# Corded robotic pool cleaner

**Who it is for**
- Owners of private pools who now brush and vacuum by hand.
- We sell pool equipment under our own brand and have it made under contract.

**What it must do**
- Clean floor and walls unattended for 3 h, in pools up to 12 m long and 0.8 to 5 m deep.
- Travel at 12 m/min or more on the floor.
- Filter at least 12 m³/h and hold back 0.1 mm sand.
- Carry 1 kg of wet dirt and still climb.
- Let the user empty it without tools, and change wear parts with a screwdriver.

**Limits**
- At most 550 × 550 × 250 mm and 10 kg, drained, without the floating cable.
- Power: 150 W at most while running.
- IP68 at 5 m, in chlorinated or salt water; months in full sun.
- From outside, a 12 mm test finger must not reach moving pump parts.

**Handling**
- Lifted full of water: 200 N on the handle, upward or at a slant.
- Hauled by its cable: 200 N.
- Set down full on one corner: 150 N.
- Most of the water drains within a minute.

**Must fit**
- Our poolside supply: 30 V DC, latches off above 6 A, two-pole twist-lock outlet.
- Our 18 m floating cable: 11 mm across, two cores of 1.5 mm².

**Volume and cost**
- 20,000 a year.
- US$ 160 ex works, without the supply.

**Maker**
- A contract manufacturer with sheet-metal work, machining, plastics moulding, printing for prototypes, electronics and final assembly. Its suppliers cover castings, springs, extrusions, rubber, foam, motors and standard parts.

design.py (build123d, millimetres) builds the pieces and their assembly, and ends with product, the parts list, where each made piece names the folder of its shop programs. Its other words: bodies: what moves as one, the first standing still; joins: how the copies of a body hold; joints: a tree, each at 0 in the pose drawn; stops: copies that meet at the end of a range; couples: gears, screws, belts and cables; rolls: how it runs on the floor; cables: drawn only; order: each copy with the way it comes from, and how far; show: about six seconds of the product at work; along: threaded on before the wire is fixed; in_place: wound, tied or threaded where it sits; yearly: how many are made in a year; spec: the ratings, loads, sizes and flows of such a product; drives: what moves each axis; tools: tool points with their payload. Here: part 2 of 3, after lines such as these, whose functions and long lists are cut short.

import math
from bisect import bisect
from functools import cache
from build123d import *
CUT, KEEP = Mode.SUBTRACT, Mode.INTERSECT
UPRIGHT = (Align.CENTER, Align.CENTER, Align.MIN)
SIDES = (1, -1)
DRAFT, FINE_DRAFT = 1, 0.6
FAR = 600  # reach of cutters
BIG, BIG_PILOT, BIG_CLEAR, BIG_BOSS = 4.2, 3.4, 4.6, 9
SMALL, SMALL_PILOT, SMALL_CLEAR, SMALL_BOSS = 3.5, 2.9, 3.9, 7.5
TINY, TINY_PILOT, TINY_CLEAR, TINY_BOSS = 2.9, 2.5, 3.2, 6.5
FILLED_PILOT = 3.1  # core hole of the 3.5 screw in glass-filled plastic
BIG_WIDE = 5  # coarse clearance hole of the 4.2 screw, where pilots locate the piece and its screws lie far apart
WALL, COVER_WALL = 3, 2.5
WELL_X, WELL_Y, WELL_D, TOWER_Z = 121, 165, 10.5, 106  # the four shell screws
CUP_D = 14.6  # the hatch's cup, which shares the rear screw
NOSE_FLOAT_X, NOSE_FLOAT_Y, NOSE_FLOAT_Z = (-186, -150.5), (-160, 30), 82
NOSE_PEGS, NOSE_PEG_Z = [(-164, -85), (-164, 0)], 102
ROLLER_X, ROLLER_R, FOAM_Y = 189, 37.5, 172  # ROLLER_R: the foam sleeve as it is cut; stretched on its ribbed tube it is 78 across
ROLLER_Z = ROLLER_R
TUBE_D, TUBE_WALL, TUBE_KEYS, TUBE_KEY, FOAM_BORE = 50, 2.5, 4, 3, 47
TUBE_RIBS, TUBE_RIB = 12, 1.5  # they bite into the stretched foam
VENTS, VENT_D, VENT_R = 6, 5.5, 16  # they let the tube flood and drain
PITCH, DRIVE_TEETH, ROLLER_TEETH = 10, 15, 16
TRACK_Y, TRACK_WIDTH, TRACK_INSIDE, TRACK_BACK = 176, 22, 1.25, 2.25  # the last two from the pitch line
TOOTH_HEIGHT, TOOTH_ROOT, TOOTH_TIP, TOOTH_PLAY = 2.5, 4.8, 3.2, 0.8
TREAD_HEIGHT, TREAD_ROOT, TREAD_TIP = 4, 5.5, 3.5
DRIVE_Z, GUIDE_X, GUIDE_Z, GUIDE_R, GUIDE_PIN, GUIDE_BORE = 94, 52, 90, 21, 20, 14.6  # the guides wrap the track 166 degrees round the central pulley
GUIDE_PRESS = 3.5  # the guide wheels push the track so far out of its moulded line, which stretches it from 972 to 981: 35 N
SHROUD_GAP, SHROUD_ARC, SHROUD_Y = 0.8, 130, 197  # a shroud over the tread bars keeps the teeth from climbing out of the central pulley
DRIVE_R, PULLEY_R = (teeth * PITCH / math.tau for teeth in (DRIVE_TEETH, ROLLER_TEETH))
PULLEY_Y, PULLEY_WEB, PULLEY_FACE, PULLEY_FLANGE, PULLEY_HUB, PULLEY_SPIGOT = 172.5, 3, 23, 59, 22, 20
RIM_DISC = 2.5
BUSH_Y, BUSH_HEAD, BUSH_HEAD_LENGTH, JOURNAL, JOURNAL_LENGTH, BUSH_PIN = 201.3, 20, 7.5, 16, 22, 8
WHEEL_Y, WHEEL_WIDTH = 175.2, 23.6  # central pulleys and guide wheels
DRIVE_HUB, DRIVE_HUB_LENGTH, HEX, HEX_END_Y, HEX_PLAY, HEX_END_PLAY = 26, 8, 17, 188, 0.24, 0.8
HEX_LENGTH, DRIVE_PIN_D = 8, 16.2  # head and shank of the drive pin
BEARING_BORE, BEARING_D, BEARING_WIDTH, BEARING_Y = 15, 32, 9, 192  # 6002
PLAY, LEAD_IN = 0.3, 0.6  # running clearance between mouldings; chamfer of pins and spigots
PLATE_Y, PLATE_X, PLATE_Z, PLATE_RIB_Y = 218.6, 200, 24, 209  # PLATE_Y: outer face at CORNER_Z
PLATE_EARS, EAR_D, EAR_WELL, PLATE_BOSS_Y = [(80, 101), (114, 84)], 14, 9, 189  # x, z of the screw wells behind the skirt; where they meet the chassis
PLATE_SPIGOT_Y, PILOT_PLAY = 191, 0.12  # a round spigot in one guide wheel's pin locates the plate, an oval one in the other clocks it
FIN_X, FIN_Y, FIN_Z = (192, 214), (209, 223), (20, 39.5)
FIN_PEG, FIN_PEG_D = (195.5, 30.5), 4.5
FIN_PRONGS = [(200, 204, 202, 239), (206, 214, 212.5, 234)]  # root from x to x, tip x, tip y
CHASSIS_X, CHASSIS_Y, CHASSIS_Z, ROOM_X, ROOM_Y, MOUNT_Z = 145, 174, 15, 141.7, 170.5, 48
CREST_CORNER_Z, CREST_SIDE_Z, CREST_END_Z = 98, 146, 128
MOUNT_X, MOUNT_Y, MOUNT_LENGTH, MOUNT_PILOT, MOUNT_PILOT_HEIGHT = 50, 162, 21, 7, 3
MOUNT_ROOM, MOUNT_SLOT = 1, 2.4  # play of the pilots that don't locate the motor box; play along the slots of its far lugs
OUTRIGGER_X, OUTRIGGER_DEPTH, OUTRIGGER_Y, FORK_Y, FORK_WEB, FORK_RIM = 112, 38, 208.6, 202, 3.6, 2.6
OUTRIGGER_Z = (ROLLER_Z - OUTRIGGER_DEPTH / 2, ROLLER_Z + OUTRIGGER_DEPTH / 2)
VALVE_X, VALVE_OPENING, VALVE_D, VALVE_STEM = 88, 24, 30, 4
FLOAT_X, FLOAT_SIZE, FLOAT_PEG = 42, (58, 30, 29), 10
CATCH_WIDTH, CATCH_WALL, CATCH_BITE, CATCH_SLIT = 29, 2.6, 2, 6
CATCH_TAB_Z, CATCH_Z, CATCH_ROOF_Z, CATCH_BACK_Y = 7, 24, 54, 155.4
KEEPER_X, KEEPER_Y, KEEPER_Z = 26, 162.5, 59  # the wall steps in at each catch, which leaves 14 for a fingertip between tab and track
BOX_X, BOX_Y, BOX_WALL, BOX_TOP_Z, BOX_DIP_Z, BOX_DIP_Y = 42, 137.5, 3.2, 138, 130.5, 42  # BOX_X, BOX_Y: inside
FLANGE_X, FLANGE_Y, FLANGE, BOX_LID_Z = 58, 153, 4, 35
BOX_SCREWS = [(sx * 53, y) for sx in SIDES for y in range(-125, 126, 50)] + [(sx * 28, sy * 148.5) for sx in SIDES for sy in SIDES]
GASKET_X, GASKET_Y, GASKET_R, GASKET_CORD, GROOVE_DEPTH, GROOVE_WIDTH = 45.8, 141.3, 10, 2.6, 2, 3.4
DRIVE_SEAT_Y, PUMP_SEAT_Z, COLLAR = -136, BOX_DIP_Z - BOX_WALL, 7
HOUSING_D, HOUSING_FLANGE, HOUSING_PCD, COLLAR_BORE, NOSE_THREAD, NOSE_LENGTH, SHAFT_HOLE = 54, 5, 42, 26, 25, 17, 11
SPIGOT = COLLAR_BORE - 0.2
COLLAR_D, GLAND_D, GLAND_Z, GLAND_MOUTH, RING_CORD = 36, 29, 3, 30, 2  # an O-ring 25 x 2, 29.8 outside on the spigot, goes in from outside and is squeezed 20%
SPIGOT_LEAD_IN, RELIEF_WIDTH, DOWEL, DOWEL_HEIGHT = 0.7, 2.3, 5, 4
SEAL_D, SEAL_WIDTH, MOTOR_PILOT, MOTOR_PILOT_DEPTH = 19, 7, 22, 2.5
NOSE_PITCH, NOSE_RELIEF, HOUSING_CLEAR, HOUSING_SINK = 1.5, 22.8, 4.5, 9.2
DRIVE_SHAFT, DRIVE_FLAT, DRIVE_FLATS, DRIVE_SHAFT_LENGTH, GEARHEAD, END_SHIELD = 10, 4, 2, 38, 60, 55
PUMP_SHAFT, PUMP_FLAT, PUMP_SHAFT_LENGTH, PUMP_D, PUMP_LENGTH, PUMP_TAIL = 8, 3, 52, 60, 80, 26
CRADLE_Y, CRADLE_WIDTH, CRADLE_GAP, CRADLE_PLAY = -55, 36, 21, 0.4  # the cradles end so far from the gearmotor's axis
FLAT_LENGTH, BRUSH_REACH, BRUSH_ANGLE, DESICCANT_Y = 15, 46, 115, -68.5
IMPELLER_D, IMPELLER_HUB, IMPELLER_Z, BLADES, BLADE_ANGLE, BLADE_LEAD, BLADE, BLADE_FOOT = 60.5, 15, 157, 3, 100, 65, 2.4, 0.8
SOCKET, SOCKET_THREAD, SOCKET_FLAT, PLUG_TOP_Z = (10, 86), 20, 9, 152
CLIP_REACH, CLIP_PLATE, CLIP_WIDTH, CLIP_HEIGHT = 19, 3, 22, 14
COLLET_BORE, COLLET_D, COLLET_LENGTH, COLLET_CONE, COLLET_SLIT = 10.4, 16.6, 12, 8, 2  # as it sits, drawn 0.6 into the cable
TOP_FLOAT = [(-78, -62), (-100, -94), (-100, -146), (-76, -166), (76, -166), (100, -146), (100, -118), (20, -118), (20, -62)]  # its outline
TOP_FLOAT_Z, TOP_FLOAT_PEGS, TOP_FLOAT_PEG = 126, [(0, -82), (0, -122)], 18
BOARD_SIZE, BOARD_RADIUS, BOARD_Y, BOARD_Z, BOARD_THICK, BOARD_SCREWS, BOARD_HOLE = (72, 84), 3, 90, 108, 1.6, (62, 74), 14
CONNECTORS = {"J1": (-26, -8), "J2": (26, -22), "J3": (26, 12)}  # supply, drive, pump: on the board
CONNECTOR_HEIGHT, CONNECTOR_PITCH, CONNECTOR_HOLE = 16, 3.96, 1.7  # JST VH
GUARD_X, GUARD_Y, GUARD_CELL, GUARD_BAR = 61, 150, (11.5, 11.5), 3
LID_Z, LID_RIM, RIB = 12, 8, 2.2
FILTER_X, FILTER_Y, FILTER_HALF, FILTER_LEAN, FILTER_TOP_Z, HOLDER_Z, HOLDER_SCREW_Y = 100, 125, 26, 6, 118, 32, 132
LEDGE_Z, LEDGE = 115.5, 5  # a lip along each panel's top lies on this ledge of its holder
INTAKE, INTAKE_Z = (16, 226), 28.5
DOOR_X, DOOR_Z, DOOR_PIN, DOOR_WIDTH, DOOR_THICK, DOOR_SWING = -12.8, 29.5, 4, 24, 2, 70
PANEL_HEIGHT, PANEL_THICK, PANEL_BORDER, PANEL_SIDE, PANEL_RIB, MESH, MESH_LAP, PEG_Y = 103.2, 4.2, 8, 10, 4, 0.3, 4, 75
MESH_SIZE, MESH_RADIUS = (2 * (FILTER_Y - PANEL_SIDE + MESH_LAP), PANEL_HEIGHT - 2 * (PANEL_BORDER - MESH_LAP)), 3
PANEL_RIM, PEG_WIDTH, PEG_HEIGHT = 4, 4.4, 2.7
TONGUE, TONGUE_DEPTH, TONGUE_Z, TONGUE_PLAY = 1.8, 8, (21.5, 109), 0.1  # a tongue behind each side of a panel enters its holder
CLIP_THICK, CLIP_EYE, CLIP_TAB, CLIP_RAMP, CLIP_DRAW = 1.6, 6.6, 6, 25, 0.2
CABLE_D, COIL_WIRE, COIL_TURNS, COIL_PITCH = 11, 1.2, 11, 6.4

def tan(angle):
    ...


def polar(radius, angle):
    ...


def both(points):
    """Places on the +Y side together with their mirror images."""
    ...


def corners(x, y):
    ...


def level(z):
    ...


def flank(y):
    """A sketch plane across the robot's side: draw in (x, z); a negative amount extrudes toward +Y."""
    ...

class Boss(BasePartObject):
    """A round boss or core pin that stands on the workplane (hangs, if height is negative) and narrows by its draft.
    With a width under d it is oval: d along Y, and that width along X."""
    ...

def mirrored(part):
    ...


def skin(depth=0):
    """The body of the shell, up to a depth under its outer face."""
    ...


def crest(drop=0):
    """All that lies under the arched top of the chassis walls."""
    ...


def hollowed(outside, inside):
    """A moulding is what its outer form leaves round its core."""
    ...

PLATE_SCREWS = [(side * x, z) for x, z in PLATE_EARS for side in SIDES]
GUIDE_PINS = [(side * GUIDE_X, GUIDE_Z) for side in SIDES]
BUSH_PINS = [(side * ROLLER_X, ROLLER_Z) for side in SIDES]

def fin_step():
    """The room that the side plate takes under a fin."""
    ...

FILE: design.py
@cache
def make_fin_right():
    """The fin at the +X end of the +Y plate."""
    (x0, x1), (y0, y1), (z0, z1) = FIN_X, FIN_Y, FIN_Z
    with BuildPart() as fin:
        with BuildSketch(flank(y0)):
            with Locations(((x0 + x1) / 2, (z0 + z1) / 2)):
                RectangleRounded(x1 - x0, z1 - z0, 2)
        extrude(amount=y0 - y1, taper=DRAFT)
        add(fin_step(), mode=CUT)
        with BuildSketch(flank(y0)):  # cored from behind
            with Locations(((PLATE_X + x1) / 2 + 1, (z0 + z1) / 2)):
                RectangleRounded(6, z1 - z0 - 7, 2)
        extrude(amount=-9, taper=DRAFT, mode=CUT)
        with Locations(flank(y1 - 1)), Locations(FIN_PEG):
            Boss(FIN_PEG_D + 0.2, 6, 0)
        with Locations(flank(PLATE_Y - COVER_WALL + 0.3)), Locations(FIN_PEG):  # its barb snaps in behind the plate
            Boss(FIN_PEG_D + 1.5, 3, 20)
        for root0, root1, tip_x, tip_y in FIN_PRONGS:
            with BuildSketch(flank(y1 - 0.5)):
                with Locations(((root0 + root1) / 2, (z0 + z1) / 2)):
                    Rectangle(root1 - root0 - 1, z1 - z0 - 2)
            with BuildSketch(flank(tip_y)):
                with Locations((tip_x, z0 + 2.4)):
                    Rectangle(1.6, 2)
            loft()
    return fin.part


def make_fin_left():
    return mirrored(make_fin_right())


# ---------------------------------------------------------------- The chassis

@cache
def chassis_room():
    """The room between the chassis walls: it opens up and down from the level of the motor mounts."""
    with BuildPart() as room:
        for height in (140, -60):
            with BuildSketch(level(MOUNT_Z)):
                RectangleRounded(2 * ROOM_X, 2 * ROOM_Y, 2)
            extrude(amount=height, taper=-FINE_DRAFT)
        for height in (KEEPER_Z - MOUNT_Z, -60):  # keepers of the lid's catches
            with BuildSketch(level(MOUNT_Z)):
                with Locations(both([(0, KEEPER_Y + 10)])):
                    RectangleRounded(2 * KEEPER_X, 20, 2)
            extrude(amount=height, taper=FINE_DRAFT, mode=CUT)
    return room.part


def chassis_end(side):
    """The leaning outer face of an end wall; its normal points inward."""
    return Plane((side * CHASSIS_X, 0, CHASSIS_Z), z_dir=(-side, 0, tan(FINE_DRAFT)))


def fork_face():
    """The inner face of the +Y forks, which leans by the draft; its normal points outward."""
    return Plane((0, FORK_Y, ROLLER_Z), x_dir=(1, 0, 0), z_dir=(0, 1, tan(FINE_DRAFT)))


def fork_outline(depth):
    """A bar from roller to roller whose ends are cut back round the bushes."""
    with BuildSketch() as outline:
        with Locations((0, ROLLER_Z)):
            Rectangle(2 * ROLLER_X + depth, depth)
        chamfer(outline.vertices(), depth / 4)
    return outline.sketch


def track_side():
    """What stands out from the +Y wall: outriggers, forks, skid, shroud, pins and pegs."""
    z0, z1 = OUTRIGGER_Z
    reach, depth = CHASSIS_Y - OUTRIGGER_Y, z1 - z0 - 2
    shroud = DRIVE_R + TRACK_BACK + TREAD_HEIGHT + SHROUD_GAP
    with BuildPart() as side:
        with BuildSketch(flank(CHASSIS_Y)):
            with Locations([(s * (OUTRIGGER_X + CHASSIS_X + 2) / 2, (z0 + z1) / 2) for s in SIDES]):
                Rectangle(CHASSIS_X + 2 - OUTRIGGER_X, z1 - z0)
            with Locations((0, z0 + 1.6)):  # skid over the track's lower run
                Rectangle(2 * OUTRIGGER_X + 2, 3.2)
        extrude(amount=reach, taper=FINE_DRAFT)
        for s in SIDES:
            split(bisect_by=chassis_end(s))
        with BuildPart():  # each fork is as deep as its outrigger, and closes round the bush
            with BuildSketch(flank(FORK_Y - 1)):
                add(fork_outline(depth))
                Rectangle(2 * CHASSIS_X - 3, FAR, mode=CUT)
            extrude(amount=FORK_Y - 1 - OUTRIGGER_Y, taper=FINE_DRAFT)
            with Locations(flank(FORK_Y - 1)), Locations(BUSH_PINS):
                Boss(BUSH_HEAD + 0.1, FORK_Y - 1 - OUTRIGGER_Y, -FINE_DRAFT, mode=CUT)
            split(bisect_by=fork_face())
            with BuildSketch(flank(FORK_Y + FORK_WEB)):
                add(fork_outline(depth - 2 * FORK_RIM))
                Rectangle(2 * CHASSIS_X + 2, FAR, mode=CUT)
                with Locations(BUSH_PINS):
                    Circle(BUSH_HEAD / 2 + FORK_RIM, mode=CUT)
            extrude(amount=-FORK_WEB, taper=-DRAFT, mode=CUT)
        with BuildSketch(flank(OUTRIGGER_Y)):
            with Locations([(s * (OUTRIGGER_X + CHASSIS_X) / 2, (z0 + z1) / 2) for s in SIDES]):
                RectangleRounded(CHASSIS_X - OUTRIGGER_X - 5.4, z1 - z0 - 6, 2)
        extrude(amount=-reach, taper=FINE_DRAFT, mode=CUT)
        with BuildSketch(flank(CHASSIS_Y)):  # shroud of the central pulley
            with BuildLine(mode=Mode.PRIVATE):
                arc = CenterArc((0, DRIVE_Z), shroud + WALL / 2, 90 - SHROUD_ARC / 2, SHROUD_ARC)
            SlotArc(arc, WALL)
        extrude(amount=CHASSIS_Y - SHROUD_Y, taper=FINE_DRAFT)
        with Locations(flank(CHASSIS_Y)):
            with Locations(GUIDE_PINS):  # hollow pins of the guide wheels
                Boss(GUIDE_PIN + 6, CHASSIS_Y - WHEEL_Y + PLAY, 0)
                Boss(GUIDE_PIN, CHASSIS_Y - WHEEL_Y - WHEEL_WIDTH, FINE_DRAFT)
            with Locations((0, DRIVE_Z)):  # thrust face of the central pulley
                Boss(DRIVE_HUB + 14, CHASSIS_Y - WHEEL_Y + PLAY, 0)
            with Locations([(s * FLOAT_X, ROLLER_Z) for s in SIDES]):  # pegs for floats; those on the far side stay bare
                Boss(FLOAT_PEG, -FLOAT_SIZE[2] + 3, FINE_DRAFT)
                Boss(FLOAT_PEG - 5, -FLOAT_SIZE[2], -FINE_DRAFT, mode=CUT)
            with Locations(GUIDE_PINS):
                Boss(GUIDE_BORE, -30, -FINE_DRAFT, mode=CUT)
        with Locations(flank(PLATE_BOSS_Y)), Locations(PLATE_SCREWS):  # screw bosses for the side plate
            Boss(BIG_BOSS, PLATE_BOSS_Y - CHASSIS_Y, -DRAFT)
            Boss(BIG_PILOT, PLATE_BOSS_Y - CHASSIS_Y, FINE_DRAFT, mode=CUT)
    return side.part


def wall_openings():
    """What passes through the +Y wall."""
    with BuildPart() as openings:
        with BuildSketch(flank(ROOM_Y - 1)):
            with Locations([(s * VALVE_X, ROLLER_Z) for s in SIDES]):  # drain openings with four spokes
                Circle(VALVE_OPENING / 2)
                Circle(VALVE_STEM, mode=CUT)
                Rectangle(VALVE_OPENING, 2.6, mode=CUT)
                Rectangle(2.6, VALVE_OPENING, mode=CUT)
                Circle(VALVE_STEM / 2)
            with Locations((0, DRIVE_Z)):
                Circle(DRIVE_HUB / 2 + PLAY / 2)
        extrude(amount=-6, taper=-FINE_DRAFT)
        with BuildSketch(flank(KEEPER_Y + CHASSIS_Y - ROOM_Y)):  # the keeper is hollow under and over the skid
            for low, high in ((LID_Z, OUTRIGGER_Z[0] - 0.1), (OUTRIGGER_Z[0] + 3.3, KEEPER_Z - WALL)):
                with Locations((0, low)):
                    Rectangle(2 * (KEEPER_X - WALL), high - low, align=(Align.CENTER, Align.MIN))
        extrude(amount=KEEPER_Y - ROOM_Y, taper=-FINE_DRAFT)
        with BuildSketch(flank(KEEPER_Y - 1)):  # window for the lid's catch
            with Locations((0, CATCH_Z)):
                Rectangle(CATCH_WIDTH + 4, 10, align=(Align.CENTER, Align.MIN))
        extrude(amount=-6, taper=-FINE_DRAFT)
    return openings.part


def tower_pockets():
    """They thin the towers' heads from outside the +Y wall."""
    with BuildPart() as pockets:
        with BuildSketch(flank(CHASSIS_Y + 1)):
            with Locations([(s * WELL_X, TOWER_Z - 9.5) for s in SIDES]):
                RectangleRounded(6, 14, 1.5)
        extrude(amount=5.5, taper=DRAFT)
    return pockets.part


def tower_outline(x, y, radius):
    with BuildSketch() as outline:
        with Locations((x, y + math.copysign(10, y))):
            SlotOverall(20 + 2 * radius, 2 * radius, rotation=90)
    return outline.sketch


@cache
def make_chassis():
    with BuildPart() as chassis:
        with Locations((0, 0, CHASSIS_Z)):
            Box(2 * CHASSIS_X + 6, 2 * CHASSIS_Y, CREST_SIDE_Z, align=UPRIGHT)
        for side in SIDES:
            split(bisect_by=chassis_end(side))
        add(crest(), mode=KEEP)
        add(chassis_room(), mode=CUT)
        with BuildPart():
            for x, y in corners(WELL_X, WELL_Y):  # towers for the shell screws, cored from below
                with BuildSketch(level(MOUNT_Z)):
                    add(tower_outline(x, y, 6.2))
                extrude(amount=TOWER_Z - MOUNT_Z, taper=DRAFT)
                with BuildSketch(level(MOUNT_Z)):
                    with Locations((x, y + math.copysign(0.8, y))):
                        SlotOverall(9, 7.4, rotation=90)
                extrude(amount=TOWER_Z - MOUNT_Z - 19, taper=FINE_DRAFT, mode=CUT)
            for x, y in corners(MOUNT_X, MOUNT_Y):  # mounts of the motor unit and its guard
                with BuildSketch(level(MOUNT_Z)):
                    add(tower_outline(x, y, BIG_BOSS / 2 + 0.3))
                extrude(amount=-MOUNT_LENGTH, taper=DRAFT)
                with BuildSketch(level(MOUNT_Z - MOUNT_LENGTH)):
                    with Locations((x, y + math.copysign(6.2, y))):
                        Rectangle(4.4, 3.6)
                extrude(amount=MOUNT_LENGTH - WALL, taper=FINE_DRAFT, mode=CUT)
            Box(FAR, 2 * CHASSIS_Y - 2, FAR, mode=KEEP)
        with BuildSketch(level(TOWER_Z)):  # notches for the shell's wells
            with Locations(corners(WELL_X, CHASSIS_Y)):
                Rectangle(CUP_D + 2 * RIB + 3, 12)
        extrude(amount=20, taper=-DRAFT, mode=CUT)
        with Locations([(x, y, TOWER_Z) for x, y in corners(WELL_X, WELL_Y)]):
            Boss(BIG_PILOT, -16.5, FINE_DRAFT, mode=CUT)
        with Locations([(x, y, MOUNT_Z) for x, y in corners(MOUNT_X, MOUNT_Y)]):  # pilots of the motor unit
            Boss(MOUNT_PILOT, MOUNT_PILOT_HEIGHT - LEAD_IN, 0)
            with Locations((0, 0, MOUNT_PILOT_HEIGHT - LEAD_IN)):
                Boss(MOUNT_PILOT, LEAD_IN, 35)
        for z, pilot, depth in ((MOUNT_Z + MOUNT_PILOT_HEIGHT, BIG_PILOT, -11.5), (MOUNT_Z - MOUNT_LENGTH, SMALL_PILOT, 8.5)):
            with Locations([(x, y, z) for x, y in corners(MOUNT_X, MOUNT_Y)]):
                Boss(pilot, depth, FINE_DRAFT, mode=CUT)
        with PolarLocations(0, 2):
            add(track_side())
            add(wall_openings(), mode=CUT)
            add(tower_pockets(), mode=CUT)
    return chassis.part


def make_drain_valve():
    """An umbrella valve: the disc lies on the wall's outer face at z = 0, the stem's bulb snaps in behind the wall."""
    grip = CHASSIS_Y - ROOM_Y
    with BuildPart() as valve:
        with BuildSketch(Plane.XZ):
            Polygon((0, 2), (4, 2), (VALVE_D / 2, 0.9), (VALVE_D / 2, 0), (VALVE_STEM / 2 + 0.15, 0), (VALVE_STEM / 2 + 0.15, -grip),
                    (VALVE_STEM / 2 + 0.6, -grip - 0.5), (1.2, -grip - 4), (0, -grip - 4), align=None)
        revolve()
    return valve.part


def make_float():
    """One of two blocks inside the near track, on the gearmotor's heavy side."""
    width, height, thick = FLOAT_SIZE
    with BuildPart() as block:
        with BuildSketch():
            RectangleRounded(width, height, 4)
        extrude(amount=thick, taper=DRAFT)
        Boss(FLOAT_PEG - 0.8, thick, FINE_DRAFT, mode=CUT)
    return block.part


# ---------------------------------------------------------------- Tracks, pulleys and rollers

BEND_R = GUIDE_R - GUIDE_PRESS + TREAD_HEIGHT + TRACK_BACK + 0.1  # of the pitch line under a guide wheel
TRACK_WHEELS = [(0, DRIVE_Z, DRIVE_R), (-GUIDE_X, GUIDE_Z, -BEND_R), (-ROLLER_X, ROLLER_Z, PULLEY_R), (ROLLER_X, ROLLER_Z, PULLEY_R), (GUIDE_X, GUIDE_Z, -BEND_R)]


def track_line(offset=0):
    """The track's pitch line in (x, z), moved outward by offset. It starts on top of the central pulley."""
    def normal(a, b):  # of the straight run from wheel a to wheel b
        run = Vector(b[0] - a[0], b[1] - a[1])
        return run.normalized().rotate(Axis.Z, -math.degrees(math.acos((a[2] - b[2]) / run.length)))

    def on(wheel, way):
        return Vector(*wheel[:2]) + way * (wheel[2] + offset)

    wheels = TRACK_WHEELS + TRACK_WHEELS[:1]
    ways = [Vector(0, 1), *map(normal, wheels, wheels[1:]), Vector(0, 1)]
    edges = []
    for k, wheel in enumerate(wheels):
        edges.append(Edge.make_tangent_arc(on(wheel, ways[k]), ways[k].rotate(Axis.Z, 90), on(wheel, ways[k + 1])))
        if k < len(TRACK_WHEELS):
            edges.append(Edge.make_line(on(wheel, ways[k + 1]), on(wheels[k + 1], ways[k + 1])))
    return edges


@cache
def track_teeth():
    """Place and heading of each tooth along the pitch line."""
    edges = track_line()
    length = sum(edge.length for edge in edges)
    count, teeth, run = 2 * round(length / PITCH / 2), [], 0
    for edge in edges:
        while len(teeth) < count and (at := len(teeth) * length / count - run) <= edge.length:
            way = edge % (at / edge.length)
            teeth.append((edge @ (at / edge.length), math.degrees(math.atan2(way.Y, way.X))))
        run += edge.length
    return teeth


def tooth_angle(x, z):
    """The direction from a pulley's centre to a tooth that lies in it."""
    point = min((p for p, _ in track_teeth()), key=lambda p: (p - Vector(x + math.copysign(PULLEY_R, x) * bool(x), z + DRIVE_R * (not x))).length)
    return math.degrees(math.atan2(point.Y - z, point.X - x))


def wedge(root, tip, start, end):
    """A tooth along +Y, from its root at start to its tip at end."""
    with BuildSketch() as tooth:
        Polygon(*[(-root / 2, start), (root / 2, start), (tip / 2, end), (-tip / 2, end)][::1 if end > start else -1], align=None)
    return tooth.sketch


def make_track():
    """An endless toothed belt with a tread bar behind every second tooth; y is the robot's z."""
    places = [Location(point, heading) for point, heading in track_teeth()]
    with BuildPart() as track:
        with BuildSketch():
            add(Face(Wire(track_line(TRACK_BACK)), [Wire(track_line(-TRACK_INSIDE))]))
            with Locations(places):
                add(wedge(TOOTH_ROOT + 0.4, TOOTH_TIP, TRACK_INSIDE - 0.6, TRACK_INSIDE + TOOTH_HEIGHT))
            with Locations(places[::2]):
                add(wedge(TREAD_ROOT, TREAD_TIP, 0.6 - TRACK_BACK, -TRACK_BACK - TREAD_HEIGHT))
        extrude(amount=TRACK_WIDTH, dir=(0, 0, 1))
    return track.part


def toothed(teeth):
    """Outline of a pulley for the track, with a gap on +X."""
    radius = teeth * PITCH / math.tau - TRACK_INSIDE - 0.05
    with BuildSketch() as outline:
        Circle(radius)
        with PolarLocations(radius, teeth):
            add(wedge(TOOTH_ROOT + TOOTH_PLAY + 0.4, TOOTH_TIP + TOOTH_PLAY - 0.4, -0.5, TOOTH_HEIGHT + 0.2), rotation=90, mode=CUT)
    return outline.sketch


def make_central_pulley():
    """z = 0 faces the chassis, in whose wall the hub runs. A hexagon socket takes the drive pin; the bearing is shut in between its seat and the side plate."""
    top, floor = BEARING_Y + BEARING_WIDTH - WHEEL_Y, HEX_END_Y - WHEEL_Y + HEX_END_PLAY
    with BuildPart() as pulley:
        with BuildSketch(level(WHEEL_WIDTH)):
            add(toothed(DRIVE_TEETH))
        extrude(amount=-WHEEL_WIDTH, taper=FINE_DRAFT)
        with Locations((0, 0, WHEEL_WIDTH)):
            Boss(2 * DRIVE_R + 6, top - WHEEL_WIDTH, 0)
        Boss(2 * DRIVE_R - 12.6, floor, DRAFT, mode=CUT)
        with Locations((0, 0, floor)):
            Boss(DRIVE_HUB + 0.4, -floor - DRIVE_HUB_LENGTH, FINE_DRAFT)
        with BuildSketch(level(floor)):
            RegularPolygon((HEX + HEX_PLAY) / 2, 6, major_radius=False)
        extrude(amount=-floor - DRIVE_HUB_LENGTH, taper=-FINE_DRAFT, mode=CUT)
        with Locations((0, 0, top)):  # seat for a 6002 bearing
            Boss(BEARING_D - 0.09, -BEARING_WIDTH, 0, mode=CUT)
            Boss(BEARING_D - 3.5, floor + COVER_WALL - top, DRAFT, mode=CUT)
            Cone(BEARING_D / 2 - 0.6, BEARING_D / 2 + 0.6, 1.2, align=(Align.CENTER, Align.CENTER, Align.MAX), mode=CUT)
    return pulley.part


def drive_pin_length():
    return HEX_END_Y + DRIVE_END_Y + FLAT_LENGTH


def make_drive_pin():
    """The coupling between the two flats of the gearmotor's shaft and the central pulley; z = 0 is its inner end.
    It rocks on the shaft and on its short hexagon, and so takes up 0.5 between their axes."""
    length = drive_pin_length()
    with BuildPart() as pin:
        with BuildSketch(level(length - HEX_LENGTH)):
            RegularPolygon(HEX / 2 + HEX_LENGTH * tan(FINE_DRAFT), 6, major_radius=False)
        extrude(amount=HEX_LENGTH, taper=FINE_DRAFT)
        chamfer(pin.edges().group_by(Axis.Z)[-1], LEAD_IN)
        with Locations((0, 0, length - HEX_LENGTH)):
            Boss(DRIVE_PIN_D, HEX_LENGTH - length, FINE_DRAFT)
        with BuildSketch():
            add(flatted(DRIVE_SHAFT + 0.44, DRIVE_FLAT + 0.22, DRIVE_FLATS))
        extrude(amount=FLAT_LENGTH, taper=FINE_DRAFT, mode=CUT)
        with Locations((0, 0, length)):
            Boss(HEX - 7, FLAT_LENGTH + WALL - length, DRAFT, mode=CUT)
    return pin.part


def make_guide_wheel():
    """z = 0 faces the chassis; a web joins hub and rim at the outer end."""
    with BuildPart() as wheel:
        with Locations((0, 0, WHEEL_WIDTH)):
            Boss(2 * GUIDE_R, -WHEEL_WIDTH, FINE_DRAFT)
        Boss(2 * GUIDE_R - 4.8, WHEEL_WIDTH - COVER_WALL, FINE_DRAFT, mode=CUT)
        Boss(GUIDE_PIN + 5, WHEEL_WIDTH - COVER_WALL, -FINE_DRAFT)
        Boss(GUIDE_PIN + PLAY, WHEEL_WIDTH, FINE_DRAFT, mode=CUT)
        Boss(GUIDE_PIN + PLAY + LEAD_IN, LEAD_IN, 45, mode=CUT)
    return wheel.part


def vents(depth):
    """Holes between a roller pulley's spokes; call it inside the piece's BuildPart."""
    with PolarLocations(VENT_R, VENTS, start_angle=40):
        Boss(VENT_D, depth, 0, mode=CUT)


def make_roller_pulley():
    """z = 0 meets the end of the roller tube; the slotted spigot takes the tube's keys."""
    face = PULLEY_WEB + PULLEY_FACE
    with BuildPart() as pulley:
        with BuildSketch(level(PULLEY_WEB)):
            add(toothed(ROLLER_TEETH))
        extrude(amount=PULLEY_FACE, taper=FINE_DRAFT)
        Boss(PULLEY_FLANGE, PULLEY_WEB, 0)
        with BuildSketch(level(PULLEY_WEB)):  # pockets between the spokes
            Circle(PULLEY_R - 6)
            Circle(PULLEY_HUB / 2 + 0.1, mode=CUT)
            with PolarLocations(0, 3, start_angle=10, angular_range=180):
                Rectangle(2 * PULLEY_R, 2, mode=CUT)
        extrude(amount=PULLEY_FACE, taper=-FINE_DRAFT, mode=CUT)
        with Locations((0, 0, face)):
            Boss(PULLEY_HUB - 0.6, RIM_DISC, 0)
        with BuildSketch():
            Circle(TUBE_D / 2 - TUBE_WALL - 0.25)
            Circle(TUBE_D / 2 - TUBE_WALL - 3, mode=CUT)
            with PolarLocations(TUBE_D / 2 - TUBE_WALL, TUBE_KEYS):
                Rectangle(10, TUBE_KEY + 0.2, mode=CUT)
        extrude(amount=-PULLEY_SPIGOT, taper=FINE_DRAFT)
        chamfer(pulley.edges().group_by(Axis.Z)[0], LEAD_IN)
        Boss(JOURNAL - 0.3, face + RIM_DISC, -FINE_DRAFT, mode=CUT)
        vents(PULLEY_WEB)
    return pulley.part


def make_pulley_flange():
    """It is welded on the pulley's spigot, in a shear joint."""
    with BuildPart() as flange:
        Boss(PULLEY_FLANGE - 3, RIM_DISC, 0)
        Boss(PULLEY_HUB - 0.68, RIM_DISC, 0, mode=CUT)
        vents(RIM_DISC)
    return flange.part


def make_bush():
    """It is pushed in through the fork's eye, where its head sits from z = 0 up; the roller pulley turns on the journal."""
    with BuildPart() as bush:
        Boss(BUSH_HEAD, BUSH_HEAD_LENGTH, FINE_DRAFT)
        with Locations((0, 0, BUSH_HEAD_LENGTH)):
            Boss(BUSH_HEAD - 4.4, COVER_WALL - BUSH_HEAD_LENGTH, DRAFT, mode=CUT)
            Boss(BUSH_PIN + 4, COVER_WALL - BUSH_HEAD_LENGTH, -DRAFT)
        Boss(JOURNAL, -JOURNAL_LENGTH, FINE_DRAFT)
        chamfer(bush.edges().group_by(Axis.Z)[0], LEAD_IN)
        with Locations((0, 0, BUSH_HEAD_LENGTH)):
            Boss(BUSH_PIN + 0.1, -BUSH_HEAD_LENGTH - JOURNAL_LENGTH, FINE_DRAFT, mode=CUT)
    return bush.part


def tube_section():
    with BuildSketch() as section:
        Circle(TUBE_D / 2)
        Circle(TUBE_D / 2 - TUBE_WALL, mode=CUT)
        with PolarLocations(TUBE_D / 2 - TUBE_WALL - 1, TUBE_KEYS):
            Rectangle(4, TUBE_KEY)
        with PolarLocations(TUBE_D / 2, TUBE_RIBS):
            Rectangle(2 * TUBE_RIB, 2)
    return section.sketch


def make_roller_tube():
    with BuildPart() as tube:
        with BuildSketch():
            add(tube_section())
        extrude(amount=PULLEY_Y, both=True)
    return tube.part


def make_foam_sleeve():
    with BuildPart() as sleeve:
        with BuildSketch():
            Circle(ROLLER_R)
            Circle(FOAM_BORE / 2, mode=CUT)
        extrude(amount=FOAM_Y)
    return sleeve.part


# ---------------------------------------------------------------- The motor unit

DRIVE_FACE_Y, PUMP_FACE_Z = DRIVE_SEAT_Y + HOUSING_FLANGE, PUMP_SEAT_Z - HOUSING_FLANGE
DRIVE_END_Y, PUMP_END_Z = DRIVE_FACE_Y - DRIVE_SHAFT_LENGTH, PUMP_FACE_Z + PUMP_SHAFT_LENGTH
BOARD_HOLES = corners(BOARD_SCREWS[0] / 2, BOARD_SCREWS[1] / 2)
BOARD_WIRE_HOLE = (-SOCKET[0], SOCKET[1] - BOARD_Y)  # the supply leads come through here
DRIVE_SEAT = Location(Plane((0, DRIVE_SEAT_Y, DRIVE_Z), x_dir=(0, 0, 1), z_dir=(0, -1, 0)))
PUMP_SEAT = Location((0, 0, PUMP_SEAT_Z))
CLIP_Z = PLUG_TOP_Z + 1  # top of the clip's posts
LUG_Z = MOUNT_Z + FLANGE + MOUNT_PILOT_HEIGHT  # seat of the mount screws
DOWELS = [polar(HOUSING_PCD / 2, angle) for angle in range(0, 360, 90)]
CLIP_POSTS = [(SOCKET[0] + side * CLIP_REACH, SOCKET[1]) for side in SIDES]


def flatted(d, flat, count=1):
    """A round with flats, of which the first faces +X."""
    with BuildSketch() as section:
        Circle(d / 2)
        with PolarLocations(flat, count):
            Rectangle(d, d, align=(Align.MIN, Align.CENTER), mode=CUT)
    return section.sketch


def box_form(grow, drop):
    """The motor box from its flange up, lower in the middle under the impeller."""
    with BuildPart() as form:
        with BuildSketch(level(MOUNT_Z)):
            RectangleRounded(2 * (BOX_X + grow), 2 * (BOX_Y + grow), 6 + grow)
        extrude(amount=BOX_TOP_Z - drop - MOUNT_Z, taper=FINE_DRAFT)
        with BuildSketch(Plane.YZ):
            with Locations((0, BOX_DIP_Z - drop)):
                Trapezoid(2 * BOX_DIP_Y + drop + 20, 10, 45, rotation=180, align=(Align.CENTER, Align.MAX))
        extrude(amount=FLANGE_X, both=True, mode=CUT)
    return form.part


@cache
def box_room():
    with BuildPart() as room:
        add(box_form(0, BOX_WALL))
        with BuildSketch(flank(DRIVE_SEAT_Y)):  # flat, round-ended seat of the gearmotor's seal housing
            with Locations((0, DRIVE_Z + 25)):
                SlotOverall(50 + SPIGOT + 10, SPIGOT + 10, rotation=90)
        extrude(amount=5, mode=CUT)
    return room.part


def flange_outline():
    with BuildSketch() as outline:
        RectangleRounded(2 * FLANGE_X, 2 * FLANGE_Y, 5)
    return outline.sketch

def cradle(start, end):
    """A rib from one height to another that is hollowed for the gearmotor's tail."""
    with BuildPart() as rib:
        with BuildSketch(level(start)):
            with Locations((0, CRADLE_Y)):
                Rectangle(CRADLE_WIDTH, 3)
        extrude(amount=end - start, taper=FINE_DRAFT)
        with Locations((0, CRADLE_Y, DRIVE_Z)):
            Cylinder((END_SHIELD + CRADLE_PLAY) / 2, 10, rotation=(90, 0, 0), mode=CUT)
    return rib.part


@cache
def make_motor_box():
    ceiling = BOX_TOP_Z - BOX_WALL
    with BuildPart() as box:
        add(box_form(BOX_WALL, 0))
        with BuildSketch(level(MOUNT_Z)):
            add(flange_outline())
            with Locations(corners(MOUNT_X, MOUNT_Y - 7)):
                SlotOverall(27, 13, rotation=90)
        extrude(amount=FLANGE, taper=DRAFT)
        with Locations([(x, y, MOUNT_Z + FLANGE) for x, y in BOX_SCREWS]):
            Boss(SMALL_BOSS, 10)
        with Locations([(x, y, MOUNT_Z + FLANGE) for x, y in corners(MOUNT_X, MOUNT_Y)]):
            Boss(MOUNT_PILOT + 5, MOUNT_PILOT_HEIGHT)
        with BuildSketch(level(MOUNT_Z + FLANGE)):  # ribs between flange and wall
            with GridLocations(0, 25, 1, 11):
                Rectangle(2 * FLANGE_X - 4, 2)
        extrude(amount=8, taper=DRAFT)
        with Locations(flank(DRIVE_SEAT_Y - COLLAR)), Locations((0, DRIVE_Z)):  # collars for the two seal housings
            Boss(COLLAR_D, -COLLAR, -DRAFT)
        with Locations((0, 0, PUMP_SEAT_Z + COLLAR)):
            Boss(COLLAR_D, -COLLAR, -DRAFT)
        with Locations([(x, y, BOX_TOP_Z) for x, y in CLIP_POSTS]):
            Boss(SMALL_BOSS, CLIP_Z - BOX_TOP_Z, FINE_DRAFT)
        with Locations([(x, y, BOX_TOP_Z) for x, y in TOP_FLOAT_PEGS]):
            Boss(FLOAT_PEG, TOP_FLOAT_PEG, FINE_DRAFT)
            Boss(FLOAT_PEG - 5, TOP_FLOAT_PEG, -FINE_DRAFT, mode=CUT)
        add(box_room(), mode=CUT)
        with BuildSketch(level(ceiling)):  # ribs that take the gearmotor's torque
            with Locations([(side * (GEARHEAD / 2 + 1.7), -BOX_Y + 6) for side in SIDES]):
                Rectangle(3, 14)
        extrude(amount=DRIVE_Z - 15 - ceiling, taper=FINE_DRAFT)
        add(cradle(ceiling, DRIVE_Z + CRADLE_GAP))
        with Locations(PUMP_SEAT), Locations(DOWELS[::2]):  # dowels that take the pump motor's torque
            Boss(DOWEL - PILOT_PLAY, LEAD_IN - DOWEL_HEIGHT, FINE_DRAFT)
            with Locations((0, 0, LEAD_IN - DOWEL_HEIGHT)):
                Boss(DOWEL - 0.2, -LEAD_IN, 35)
        with Locations([(x, BOARD_Y + y, BOARD_Z + BOARD_THICK) for x, y in BOARD_HOLES]):  # posts of the board
            Boss(TINY_BOSS - 0.5, ceiling - BOARD_Z - BOARD_THICK, -FINE_DRAFT)
            Boss(TINY_PILOT, ceiling - BOARD_Z - BOARD_THICK, FINE_DRAFT, mode=CUT)
        with Locations(DRIVE_SEAT, PUMP_SEAT):  # pilot bore, gland and its lead-in; each is wider outward
            Boss(COLLAR_BORE, COLLAR, 0, mode=CUT)
            with Locations((0, 0, COLLAR)):
                Boss(GLAND_D, GLAND_Z - COLLAR, 0, mode=CUT)
                Boss(GLAND_MOUTH, (GLAND_D - GLAND_MOUTH) / 2 / tan(20), 20, mode=CUT)
        with BuildSketch(level(ceiling)):  # the flat keeps the socket from turning
            with Locations(SOCKET):
                add(flatted(SOCKET_THREAD + PLAY, SOCKET_FLAT + PLAY / 2))
        extrude(amount=BOX_WALL, taper=-DRAFT, mode=CUT)
        with Locations([(x, y, CLIP_Z) for x, y in CLIP_POSTS]):
            Boss(FILLED_PILOT, BOX_TOP_Z - CLIP_Z, FINE_DRAFT, mode=CUT)
        with Locations([(x, y, MOUNT_Z) for x, y in BOX_SCREWS]):
            Boss(FILLED_PILOT, 11.5, FINE_DRAFT, mode=CUT)
        for x, room in ((-MOUNT_X, PILOT_PLAY), (MOUNT_X, MOUNT_ROOM)):  # the front two pilots locate and clock the box; the rear two have room
            for d, hole, depth in ((BIG, BIG_WIDE, LUG_Z - MOUNT_Z), (MOUNT_PILOT, MOUNT_PILOT + room, MOUNT_PILOT_HEIGHT + PLAY)):
                with BuildSketch(level(MOUNT_Z)):  # screw holes and pilot seats: round beside the drive shaft, slots at the far end
                    with Locations((x, -MOUNT_Y)):
                        Circle(hole / 2)
                    with Locations((x, MOUNT_Y)):
                        SlotOverall(d + MOUNT_SLOT, hole, rotation=90)
                extrude(amount=depth, mode=CUT)
        with BuildSketch(level(MOUNT_Z)):  # groove of the gasket
            for grow, mode in ((GROOVE_WIDTH, Mode.ADD), (-GROOVE_WIDTH, CUT)):
                RectangleRounded(2 * GASKET_X + grow, 2 * GASKET_Y + grow, GASKET_R + grow / 2, mode=mode)
        extrude(amount=GROOVE_DEPTH, mode=CUT)
    return box.part


def make_box_lid():
    """z = 0 is the face that closes on the gasket."""
    depth = MOUNT_Z - BOX_LID_Z
    with BuildPart() as lid:
        with BuildSketch():
            add(flange_outline())
        extrude(amount=-FLANGE, taper=DRAFT)
        for grow, deep, mode in ((BOX_WALL, depth, Mode.ADD), (0, depth - BOX_WALL, CUT)):
            with BuildSketch():
                RectangleRounded(2 * (BOX_X - 1 + grow), 2 * (BOX_Y - 1 + grow), 6 + grow)
            extrude(amount=-deep, taper=3, mode=mode)
        with BuildSketch(level(BOX_WALL - depth)):  # ribs against the water's pressure
            with Locations([(0, side * y) for side in SIDES for y in (-CRADLE_Y, 82, 109)]):
                Rectangle(2 * BOX_X, 2)
        extrude(amount=depth - BOX_WALL - 1, taper=DRAFT)
        with Locations((0, 0, -MOUNT_Z)):  # supports for the tails of both motors
            add(cradle(BOX_LID_Z + BOX_WALL, DRIVE_Z - CRADLE_GAP))
        with Locations((0, 0, PUMP_FACE_Z - PUMP_LENGTH + 3 - MOUNT_Z)):
            height = PUMP_FACE_Z - PUMP_LENGTH + 3 - BOX_LID_Z - BOX_WALL
            Boss(PUMP_TAIL + 5, -height, -DRAFT)
            Boss(PUMP_TAIL + CRADLE_PLAY, -height, FINE_DRAFT, mode=CUT)
            Boss(PUMP_TAIL + CRADLE_PLAY + 2 * LEAD_IN, -LEAD_IN, 45, mode=CUT)
        with Locations(BOX_SCREWS):
            Boss(SMALL_CLEAR, -FLANGE, 0, mode=CUT)
    return lid.part


def make_gasket():
    with BuildPart() as gasket:
        path = Wire.make_rect(2 * GASKET_X, 2 * GASKET_Y)
        path = path.fillet_2d(GASKET_R, path.vertices())
        with BuildSketch(Plane.XZ):
            with Locations((GASKET_X, 0)):
                Circle(GASKET_CORD / 2)
        sweep(path=path)
    return gasket.part


def make_seal_housing():
    """Screws on a motor's face, passes through the box wall from z = 0 up, holds the shaft seal, and leads the motor's heat out to the water."""
    with BuildPart() as housing:
        with BuildSketch(Plane.XZ):
            Polygon(*HOUSING_PROFILE, align=None)
        revolve()
        with PolarLocations(HOUSING_PCD / 2, 4, start_angle=45):  # ISO 10642 M4
            CounterSinkHole(HOUSING_CLEAR / 2, HOUSING_SINK / 2, HOUSING_FLANGE, 90)
        with Locations(DOWELS):
            Hole(DOWEL / 2, HOUSING_FLANGE)
    return housing.part


SEAL_Z = NOSE_LENGTH - SEAL_WIDTH - 0.5
HOUSING_PROFILE = [  # radius, z
    (MOTOR_PILOT / 2 + 0.5, -HOUSING_FLANGE), (HOUSING_D / 2 - 0.5, -HOUSING_FLANGE), (HOUSING_D / 2, 0.5 - HOUSING_FLANGE), (HOUSING_D / 2, -0.5), (HOUSING_D / 2 - 0.5, 0),
    (SPIGOT / 2, 0), (SPIGOT / 2, COLLAR - SPIGOT_LEAD_IN), (NOSE_THREAD / 2, COLLAR),
    (NOSE_RELIEF / 2, COLLAR), (NOSE_RELIEF / 2, COLLAR + RELIEF_WIDTH), (NOSE_THREAD / 2, COLLAR + RELIEF_WIDTH),
    (NOSE_THREAD / 2, NOSE_LENGTH - 1), (NOSE_THREAD / 2 - 1, NOSE_LENGTH), (SEAL_D / 2 + 0.5, NOSE_LENGTH), (SEAL_D / 2, NOSE_LENGTH - 0.5),
    (SEAL_D / 2, SEAL_Z), (SHAFT_HOLE / 2, SEAL_Z), (SHAFT_HOLE / 2, MOTOR_PILOT_DEPTH - HOUSING_FLANGE), (MOTOR_PILOT / 2, MOTOR_PILOT_DEPTH - HOUSING_FLANGE),
    (MOTOR_PILOT / 2, 0.5 - HOUSING_FLANGE)]


def blade(low, high, inner, outer):
    """A left-hand helical strip round Z that rises by the blades' lead, between two radii and two heights."""
    angles = [BLADE_ANGLE * k / 6 for k in range(7)]
    return Solid.make_loft([Wire.make_polygon([(*polar(r, -a), z + BLADE_LEAD * a / 360) for r, z in ((inner, low), (outer, low), (outer, high), (inner, high))]) for a in angles])


IMPELLER_HEIGHT = PUMP_END_Z - IMPELLER_Z + WALL + 2


def make_impeller():
    """Three blades that lift the water turning anticlockwise from above, so that their drag tightens the screw; z = 0 is the hub's lower end."""
    with BuildPart() as impeller:
        Boss(IMPELLER_HUB, IMPELLER_HEIGHT, FINE_DRAFT)
        with BuildPart():  # under the blades the hub's draft runs the other way
            with PolarLocations(0, BLADES):
                add(blade(-BLADE_LEAD / 2, BLADE_FOOT + BLADE / 2, IMPELLER_HUB / 2 - 1.5, IMPELLER_HUB))
            Boss(IMPELLER_HUB + 0.2, IMPELLER_HEIGHT, -FINE_DRAFT, mode=KEEP)
        with PolarLocations(0, BLADES):
            add(blade(BLADE_FOOT, BLADE_FOOT + BLADE, IMPELLER_HUB / 2 - 1, IMPELLER_D / 2))
        bore = PUMP_END_Z - IMPELLER_Z
        Boss(PUMP_SHAFT + 0.6, bore - FLAT_LENGTH + 0.5, mode=CUT)
        with BuildSketch(level(bore)):
            add(flatted(PUMP_SHAFT + 0.12, PUMP_FLAT + 0.06))
        extrude(amount=-FLAT_LENGTH, taper=-FINE_DRAFT, mode=CUT)
        Boss(4.5, IMPELLER_HEIGHT, 0, mode=CUT)
        with Locations((0, 0, bore + WALL)):
            Boss(8.8, 2, -3, mode=CUT)
    return impeller.part


def make_cable_collet():
    """A slit cone round the cable; z = 0 stands on the plug. A pull on the cable wedges it tighter in the clip."""
    with BuildPart() as collet:
        Boss(COLLET_D, COLLET_LENGTH, COLLET_CONE)
        Boss(COLLET_BORE + 0.2, COLLET_LENGTH, FINE_DRAFT, mode=CUT)
        with BuildSketch():
            Rectangle(COLLET_D, COLLET_SLIT, align=(Align.MIN, Align.CENTER))
        extrude(amount=COLLET_LENGTH, taper=-DRAFT, mode=CUT)
    return collet.part


def make_cable_clip():
    """A bridge on two posts; its screws draw its cone down on the collet, so that the box and not the plug takes a pull on the cable."""
    cone = COLLET_D - 2 * (CLIP_Z - PLUG_TOP_Z) * tan(COLLET_CONE)
    with BuildPart() as clip:
        with BuildSketch():
            RectangleRounded(2 * CLIP_REACH + 10, CLIP_WIDTH, 3)
        extrude(amount=CLIP_PLATE, taper=DRAFT)
        Boss(cone + 5, CLIP_HEIGHT, 6)
        with BuildSketch(level(CLIP_PLATE)):  # ribs from post to post
            with GridLocations(0, 14, 1, 2):
                SlotOverall(2 * CLIP_REACH + 6, RIB)
        extrude(amount=7, taper=DRAFT)
        Boss(cone, CLIP_HEIGHT, COLLET_CONE, mode=CUT)
        Boss(CABLE_D + 2 * COIL_WIRE - 0.1, CLIP_HEIGHT, 0, mode=CUT)  # seat of the bend guard
        with GridLocations(2 * CLIP_REACH, 0, 2, 1):
            Boss(SMALL_CLEAR, CLIP_PLATE, 0, mode=CUT)
    return clip.part


def top_float_bed():
    """The room under the top float for the motor box and its pegs."""
    with BuildPart() as bed:
        with BuildSketch(level(TOP_FLOAT_Z)):
            RectangleRounded(2 * (BOX_X + BOX_WALL + 1), 2 * (BOX_Y + BOX_WALL + 1), 8)
        extrude(amount=BOX_TOP_Z - TOP_FLOAT_Z, taper=2)
        with Locations([(x, y, BOX_TOP_Z) for x, y in TOP_FLOAT_PEGS]):
            Boss(FLOAT_PEG - 0.8, TOP_FLOAT_PEG + 2, FINE_DRAFT)
    return bed.part


def make_top_float():
    """It lies in the dome over the gearmotor, so that the robot sinks rollers down; its rear is cut back, as the cable's floats lift too."""
    with BuildPart() as block:
        with BuildSketch(level(TOP_FLOAT_Z)) as plan:
            Polygon(*TOP_FLOAT, align=None)
            fillet(plan.vertices(), 10)
        extrude(amount=70, taper=2)
        with Locations((0, 0, -WALL)):
            add(skin(WALL + COVER_WALL), mode=KEEP)
        add(top_float_bed(), mode=CUT)
    return block.part


def nose_float_holes():
    with BuildPart() as holes:
        with Locations([(x, y, NOSE_PEG_Z) for x, y in NOSE_PEGS]):
            Boss(FLOAT_PEG - 1.8, 40, -FINE_DRAFT)
    return holes.part


def make_nose_float():
    """It lies in the shell's nose, outside the suction room and on the side away from the cable, and makes that end light enough to start up a wall."""
    (x0, x1), (y0, y1) = NOSE_FLOAT_X, NOSE_FLOAT_Y
    with BuildPart() as block:
        with BuildSketch(level(NOSE_FLOAT_Z)):
            with Locations(((x0 + x1) / 2, (y0 + y1) / 2)):
                RectangleRounded(x1 - x0, y1 - y0, 6)
        extrude(amount=65, taper=DRAFT)
        with Locations((0, 0, -LEAD_IN)):
            add(skin(WALL + COVER_WALL), mode=KEEP)
        add(nose_float_holes(), mode=CUT)
    return block.part


def make_board():
    """The bare board; its parts stand on +Z, which faces down in the robot."""
    with BuildPart() as board:
        with BuildSketch():
            RectangleRounded(*BOARD_SIZE, BOARD_RADIUS)
            with Locations(BOARD_HOLES):
                Circle(TINY_CLEAR / 2, mode=CUT)
            with Locations(BOARD_WIRE_HOLE):
                Circle(BOARD_HOLE / 2, mode=CUT)
            with Locations(*CONNECTORS.values()), GridLocations(CONNECTOR_PITCH, 0, 2, 1):
                Circle(CONNECTOR_HOLE / 2, mode=CUT)
        extrude(amount=BOARD_THICK)
    return board.part


def make_guard():
    """The lattice that keeps a filter bag off the motor unit; z = 0 lies on the mounts."""
    pitch = [cell + GUARD_BAR for cell in GUARD_CELL]
    with BuildPart() as guard:
        with BuildSketch():
            RectangleRounded(2 * GUARD_X, 2 * GUARD_Y, 4)
            with Locations(corners(MOUNT_X, MOUNT_Y - 8)):
                SlotOverall(27, 11, rotation=90)
            with GridLocations(*pitch, 8, 20):
                Rectangle(*GUARD_CELL, mode=CUT)
            for angle in (45, -45):  # diagonal ribs
                Rectangle(8 * math.hypot(*pitch), GUARD_BAR + 2, rotation=angle)
            with Locations(corners(MOUNT_X, MOUNT_Y)):
                Circle(SMALL_CLEAR / 2, mode=CUT)
        extrude(amount=-COVER_WALL)
        with BuildSketch():
            with Locations([(side * (GUARD_X - 1.1), 0) for side in SIDES]):
                Rectangle(RIB, 2 * GUARD_Y - 8)
        extrude(amount=14, taper=DRAFT)
    return guard.part


# ---------------------------------------------------------------- Bottom lid and filters

def holder_half(z):
    """Half the width of a filter holder at a height."""
    return FILTER_HALF - (z - CHASSIS_Z) * tan(FILTER_LEAN)


def holder_end(z):
    """Half the length inside a filter holder at a height."""
    return FILTER_Y - 2.75 - (z - HOLDER_Z) * tan(0.7)


def on_panel(z):
    """How far a height lies above the middle of a panel, along its back."""
    return (z - CHASSIS_Z) * math.hypot(1, tan(FILTER_LEAN)) - PLAY - PANEL_HEIGHT / 2


# A catch is a leg that hangs from the roof of a stiff pocket, straight over its barb; its tab stands out under the lid. Outlines in (y, z).
CATCH_Y, BARB_Y = KEEPER_Y - 0.2, KEEPER_Y + 0.25 + CATCH_BITE
CATCH_FACE = [(BARB_Y, CATCH_Z + PLAY), (BARB_Y, CATCH_Z + 1.3), (CATCH_Y - 0.2, CATCH_Z + 8.5), (CATCH_Y - 0.7, CATCH_ROOF_Z)]
CATCH_LEG = [(CATCH_Y - 2.3, CATCH_TAB_Z), (CATCH_Y - 0.3, CATCH_TAB_Z), (CATCH_Y, CATCH_Z + PLAY), *CATCH_FACE, (CATCH_Y - 0.7 - CATCH_WALL, CATCH_ROOF_Z)]
CATCH_POCKET = [(CATCH_BACK_Y - RIB, CHASSIS_Z), (CATCH_Y, CHASSIS_Z), CATCH_FACE[-1], (CATCH_Y - 0.8, CATCH_ROOF_Z + WALL), (CATCH_BACK_Y - RIB + 0.8, CATCH_ROOF_Z + WALL)]
CATCH_ROOM = [(CATCH_BACK_Y, LID_Z), (CHASSIS_Y + 0.1, LID_Z), (CHASSIS_Y, CHASSIS_Z), (BARB_Y + 1, CHASSIS_Z), *CATCH_FACE, (CATCH_BACK_Y + 0.8, CATCH_ROOF_Z)]


def catch_form(outline, width, draft):
    """An outline drawn out to a width, which narrows upward by the draft."""
    with BuildPart() as form:
        with BuildSketch(Plane.YZ):
            Polygon(*outline, align=None)
        extrude(amount=width, both=True)
        with BuildSketch(level(CATCH_TAB_Z - 1)):
            Rectangle(width, FAR)
        extrude(amount=CATCH_ROOF_Z, taper=draft, mode=KEEP)
    return form.part


def catch_room():
    return catch_form(CATCH_ROOM, CATCH_WIDTH + 2 * CATCH_SLIT, DRAFT)


def intake_cores():
    with BuildPart() as cores:
        with BuildSketch(level(INTAKE_Z)):
            with Locations([(side * FILTER_X, 0) for side in SIDES]):
                RectangleRounded(*INTAKE, 2)
        extrude(amount=LID_Z - INTAKE_Z, taper=-2)
    return cores.part


def filter_bed():
    """What stands on the lid under the +X filter."""
    with BuildPart() as bed:
        with BuildSketch(level(INTAKE_Z)):  # throat of the intake
            with Locations((FILTER_X, 0)):
                RectangleRounded(INTAKE[0] + 2 * RIB, INTAKE[1] + 2 * RIB, 3)
        extrude(amount=CHASSIS_Z - INTAKE_Z, taper=-DRAFT)
        for side in SIDES:  # end walls, with a notch for the door's pin
            for z, thick in ((CHASSIS_Z, 3.3), (HOLDER_Z, 3)):
                with BuildSketch(level(z)):
                    with Locations((FILTER_X, side * (FILTER_Y - 1))):
                        Rectangle(2 * holder_half(z), thick)
            loft()
        with BuildSketch(Plane.XZ):
            with Locations((FILTER_X + DOOR_X, DOOR_Z + 5)):
                SlotOverall(10 + DOOR_PIN + PLAY, DOOR_PIN + PLAY, rotation=90)
        extrude(amount=FILTER_Y + 1, both=True, mode=CUT)
        with Locations([(FILTER_X, side * HOLDER_SCREW_Y, HOLDER_Z) for side in SIDES]):
            Boss(SMALL_BOSS - 0.5, CHASSIS_Z - HOLDER_Z, -DRAFT)
            Boss(SMALL_PILOT, CHASSIS_Z - HOLDER_Z, FINE_DRAFT, mode=CUT)
        with BuildSketch(level(CHASSIS_Z)):  # grooves for the panels' lower edges
            with Locations((FILTER_X, 0)):
                Rectangle(2 * (FILTER_HALF + PANEL_THICK + 0.1 + RIB), 2 * (FILTER_Y + PLAY + RIB))
                Rectangle(2 * (FILTER_HALF + PANEL_THICK + 0.1), 2 * (FILTER_Y + PLAY), mode=CUT)
                Rectangle(2 * (FILTER_HALF - RIB), FAR, mode=CUT)
                with GridLocations(2 * (holder_half(CHASSIS_Z + 5) - RIB / 2), 0, 2, 1):
                    Rectangle(RIB, 2 * FILTER_Y - 2)
        extrude(amount=5, taper=DRAFT)
    return bed.part


@cache
def make_bottom_lid():
    with BuildPart() as lid:
        with BuildSketch(level(LID_Z)):
            RectangleRounded(2 * CHASSIS_X, 2 * CHASSIS_Y - 1, 4)
        extrude(amount=CHASSIS_Z - LID_Z)
        with BuildSketch(level(CHASSIS_Z)):  # rim that enters the chassis, and ribs
            RectangleRounded(2 * ROOM_X, 2 * ROOM_Y, 4)
            RectangleRounded(2 * (ROOM_X - RIB), 2 * (ROOM_Y - RIB), 2, mode=CUT)
            Rectangle(60, FAR, mode=CUT)
            with GridLocations(60, 0, 2, 1):
                Rectangle(RIB, 2 * ROOM_Y - 2)
            with GridLocations(0, 70, 1, 4):
                Rectangle(2 * (FILTER_X - FILTER_HALF - PANEL_THICK - 1), RIB)
        extrude(amount=LID_RIM - 1, taper=DRAFT)
        with PolarLocations(0, 2):
            add(filter_bed())
            add(catch_form(CATCH_POCKET, CATCH_WIDTH + 2 * (CATCH_SLIT + RIB), DRAFT))
            add(catch_room(), mode=CUT)
            add(catch_form(CATCH_LEG, CATCH_WIDTH, -FINE_DRAFT))
        add(intake_cores(), mode=CUT)
    return lid.part


THROAT_X = -DOOR_X - INTAKE[0] / 2 - RIB - 0.1  # from the hinge to the throat's wall
DOOR_TAIL = [(-1, 0), (-1, -7), (THROAT_X, -7), (THROAT_X, -3), (1, 0)]  # as it stands with the door open


def make_door():
    """The origin is on the hinge; the flap points to +X, and the tails meet the throat's wall when it is open."""
    length = FILTER_Y - 3 - PLAY
    with BuildPart() as door:
        with BuildSketch(level(-DOOR_THICK / 2)):
            Rectangle(DOOR_WIDTH, 2 * length, align=(Align.MIN, Align.CENTER))
        extrude(amount=DOOR_THICK)
        Cylinder(DOOR_PIN / 2, 2 * FILTER_Y, rotation=(90, 0, 0))
        for y in (-FILTER_Y / 2, FILTER_Y / 2):
            with BuildSketch(flank(y)):
                with Locations(Rotation(0, 0, -DOOR_SWING)):
                    Polygon(*DOOR_TAIL, align=None)
            extrude(amount=6, both=True)
    return door.part


@cache
def holder_inside():
    """All that lies under a filter holder's arch."""
    eaves = FILTER_TOP_Z - PANEL_BORDER
    with BuildPart() as inside:
        with BuildSketch(Plane.YZ):
            half = [(FAR, 0), (FAR, HOLDER_Z), (holder_end(HOLDER_Z), HOLDER_Z), (holder_end(eaves), eaves)]
            Polygon(*half, *[(-y, z) for y, z in half[::-1]], align=None)
        extrude(amount=FAR, both=True)
        for width, top in ((holder_half(eaves), LEDGE_Z), (holder_half(eaves) - LEDGE - 0.5, FILTER_TOP_Z)):
            with BuildSketch(level(eaves)):
                Rectangle(2 * (width - RIB), 2 * holder_end(eaves))
            extrude(amount=top - COVER_WALL - eaves, taper=FILTER_LEAN)
        with Locations([(0, side * PEG_Y, FILTER_TOP_Z) for side in SIDES]):
            Boss(SMALL_BOSS, -10, mode=CUT)
    return inside.part


@cache
def holder_outside():
    with BuildPart() as outside:
        for z, length in ((HOLDER_Z - 1, FILTER_Y - 0.2), (FILTER_TOP_Z, FILTER_Y - 1.2)):
            with BuildSketch(level(z)):
                Rectangle(2 * holder_half(z), 2 * length)
        loft()
        with BuildSketch(level(LEDGE_Z)):  # ledges for the panels' lips
            with GridLocations(2 * holder_half(LEDGE_Z), 0, 2, 1):
                Rectangle(2 * (LEDGE + PLAY), FAR)
        extrude(amount=WALL, taper=-DRAFT, mode=CUT)
        with BuildSketch(level(HOLDER_Z - 1)):  # feet
            RectangleRounded(30, 2 * HOLDER_SCREW_Y + 12, 5)
        extrude(amount=COVER_WALL + 1, taper=DRAFT)
        with Locations([(0, side * HOLDER_SCREW_Y, HOLDER_Z - 1) for side in SIDES]):
            Boss(SMALL_CLEAR, COVER_WALL + 1, 0, mode=CUT)
        with Locations([(0, side * PEG_Y, FILTER_TOP_Z) for side in SIDES]):
            Boss(SMALL_PILOT, -11, FINE_DRAFT, mode=CUT)
    return outside.part


def make_filter_holder():
    return hollowed(holder_outside(), holder_inside())


def make_filter_mesh():
    with BuildPart() as mesh:
        with BuildSketch():
            RectangleRounded(*MESH_SIZE, MESH_RADIUS)
        extrude(amount=MESH)
    return mesh.part


def make_filter_frame():
    """Moulded on the mesh, with its star of ribs facing out (+Z) and two pegs on its top edge. The flow pushes it outward:
    its foot then seals on its groove, and a lip and two tongues on its back lap the holder by more than a clogged panel bows."""
    length, height = 2 * FILTER_Y, PANEL_HEIGHT
    with BuildPart() as frame:
        with BuildSketch():
            Rectangle(length - 2 * PANEL_SIDE, height - 2 * PANEL_BORDER)
            slant = math.degrees(math.atan2(height - 2 * PANEL_BORDER, length - 2 * PANEL_SIDE))
            for angle in (0, 90, slant, -slant):
                Rectangle(FAR, PANEL_RIB, rotation=angle, mode=CUT)
        windows = extrude(amount=PANEL_THICK, taper=-2, mode=Mode.PRIVATE)
        with BuildSketch():
            RectangleRounded(length, height, 1)
            with Locations([(side * PEG_Y, height / 2) for side in SIDES]):
                Rectangle(PEG_WIDTH, 2 * PEG_HEIGHT)
        extrude(amount=PANEL_THICK, taper=DRAFT)
        with BuildSketch(level(PANEL_THICK)):  # rim that keeps a clogged panel flat on its holder
            with Locations((0, (height - PANEL_BORDER) / 2)):
                Rectangle(length - PANEL_BORDER + RIB, RIB)
            with Locations((0, PANEL_BORDER / 4)), GridLocations((length - PANEL_BORDER) / 2, 0, 3, 1):
                Rectangle(RIB, height - 1.5 * PANEL_BORDER)
        extrude(amount=PANEL_RIM, taper=DRAFT)
        for depth in (0, LEDGE):  # lip; its underside lies level on the ledge
            with BuildSketch(level(-depth)):
                low, high = on_panel(LEDGE_Z) + depth * tan(FILTER_LEAN), height / 2 - depth * tan(DRAFT)
                with Locations((0, low)):
                    Rectangle(length - 2.4 - 2 * depth * tan(DRAFT), high - low, align=(Align.CENTER, Align.MIN))
        loft()
        for side in SIDES:  # tongues
            with BuildSketch():
                edge = [(side * (holder_end(z) - TONGUE_PLAY), on_panel(z)) for z in TONGUE_Z]
                Polygon(*(edge + [(x - side * TONGUE, y) for x, y in edge[::-1]])[::side], align=None)
            extrude(amount=-TONGUE_DEPTH, taper=FINE_DRAFT)
        add(windows, mode=CUT)
        add(make_filter_mesh(), mode=CUT)
    return frame.part


EYE_X = holder_half(FILTER_TOP_Z + 1) + PANEL_THICK - math.sqrt(CLIP_EYE ** 2 - PEG_WIDTH ** 2) / 2 - CLIP_DRAW
CLIP_HALF = [(EYE_X + CLIP_EYE / 2 + 1, 0), (EYE_X + CLIP_EYE / 2 + 1 + CLIP_TAB, CLIP_TAB * tan(CLIP_RAMP))]
CLIP_UNDERSIDE = [(-x, z) for x, z in CLIP_HALF[::-1]] + CLIP_HALF


def make_panel_clip():
    """A springy bar with an eye at each end for the pegs of two panels; a peg lifts the ramp as it goes in, a fingertip to let it out.
    It is drawn 0.3 into the panels' top edges and 0.2 into their pegs, and so presses them down and in."""
    with BuildPart() as clip:
        with BuildSketch():
            Rectangle(2 * CLIP_HALF[-1][0], 9)
            with GridLocations(2 * EYE_X, 0, 2, 1):
                Circle(6.5)
                Circle(CLIP_EYE / 2, mode=CUT)
            Circle(SMALL_CLEAR / 2, mode=CUT)
        extrude(amount=CLIP_TAB)
        with BuildSketch(Plane.XZ):
            Polygon(*CLIP_UNDERSIDE, *[(x, z + CLIP_THICK) for x, z in CLIP_UNDERSIDE[::-1]], align=None)
        extrude(amount=10, both=True, mode=KEEP)
    return clip.part
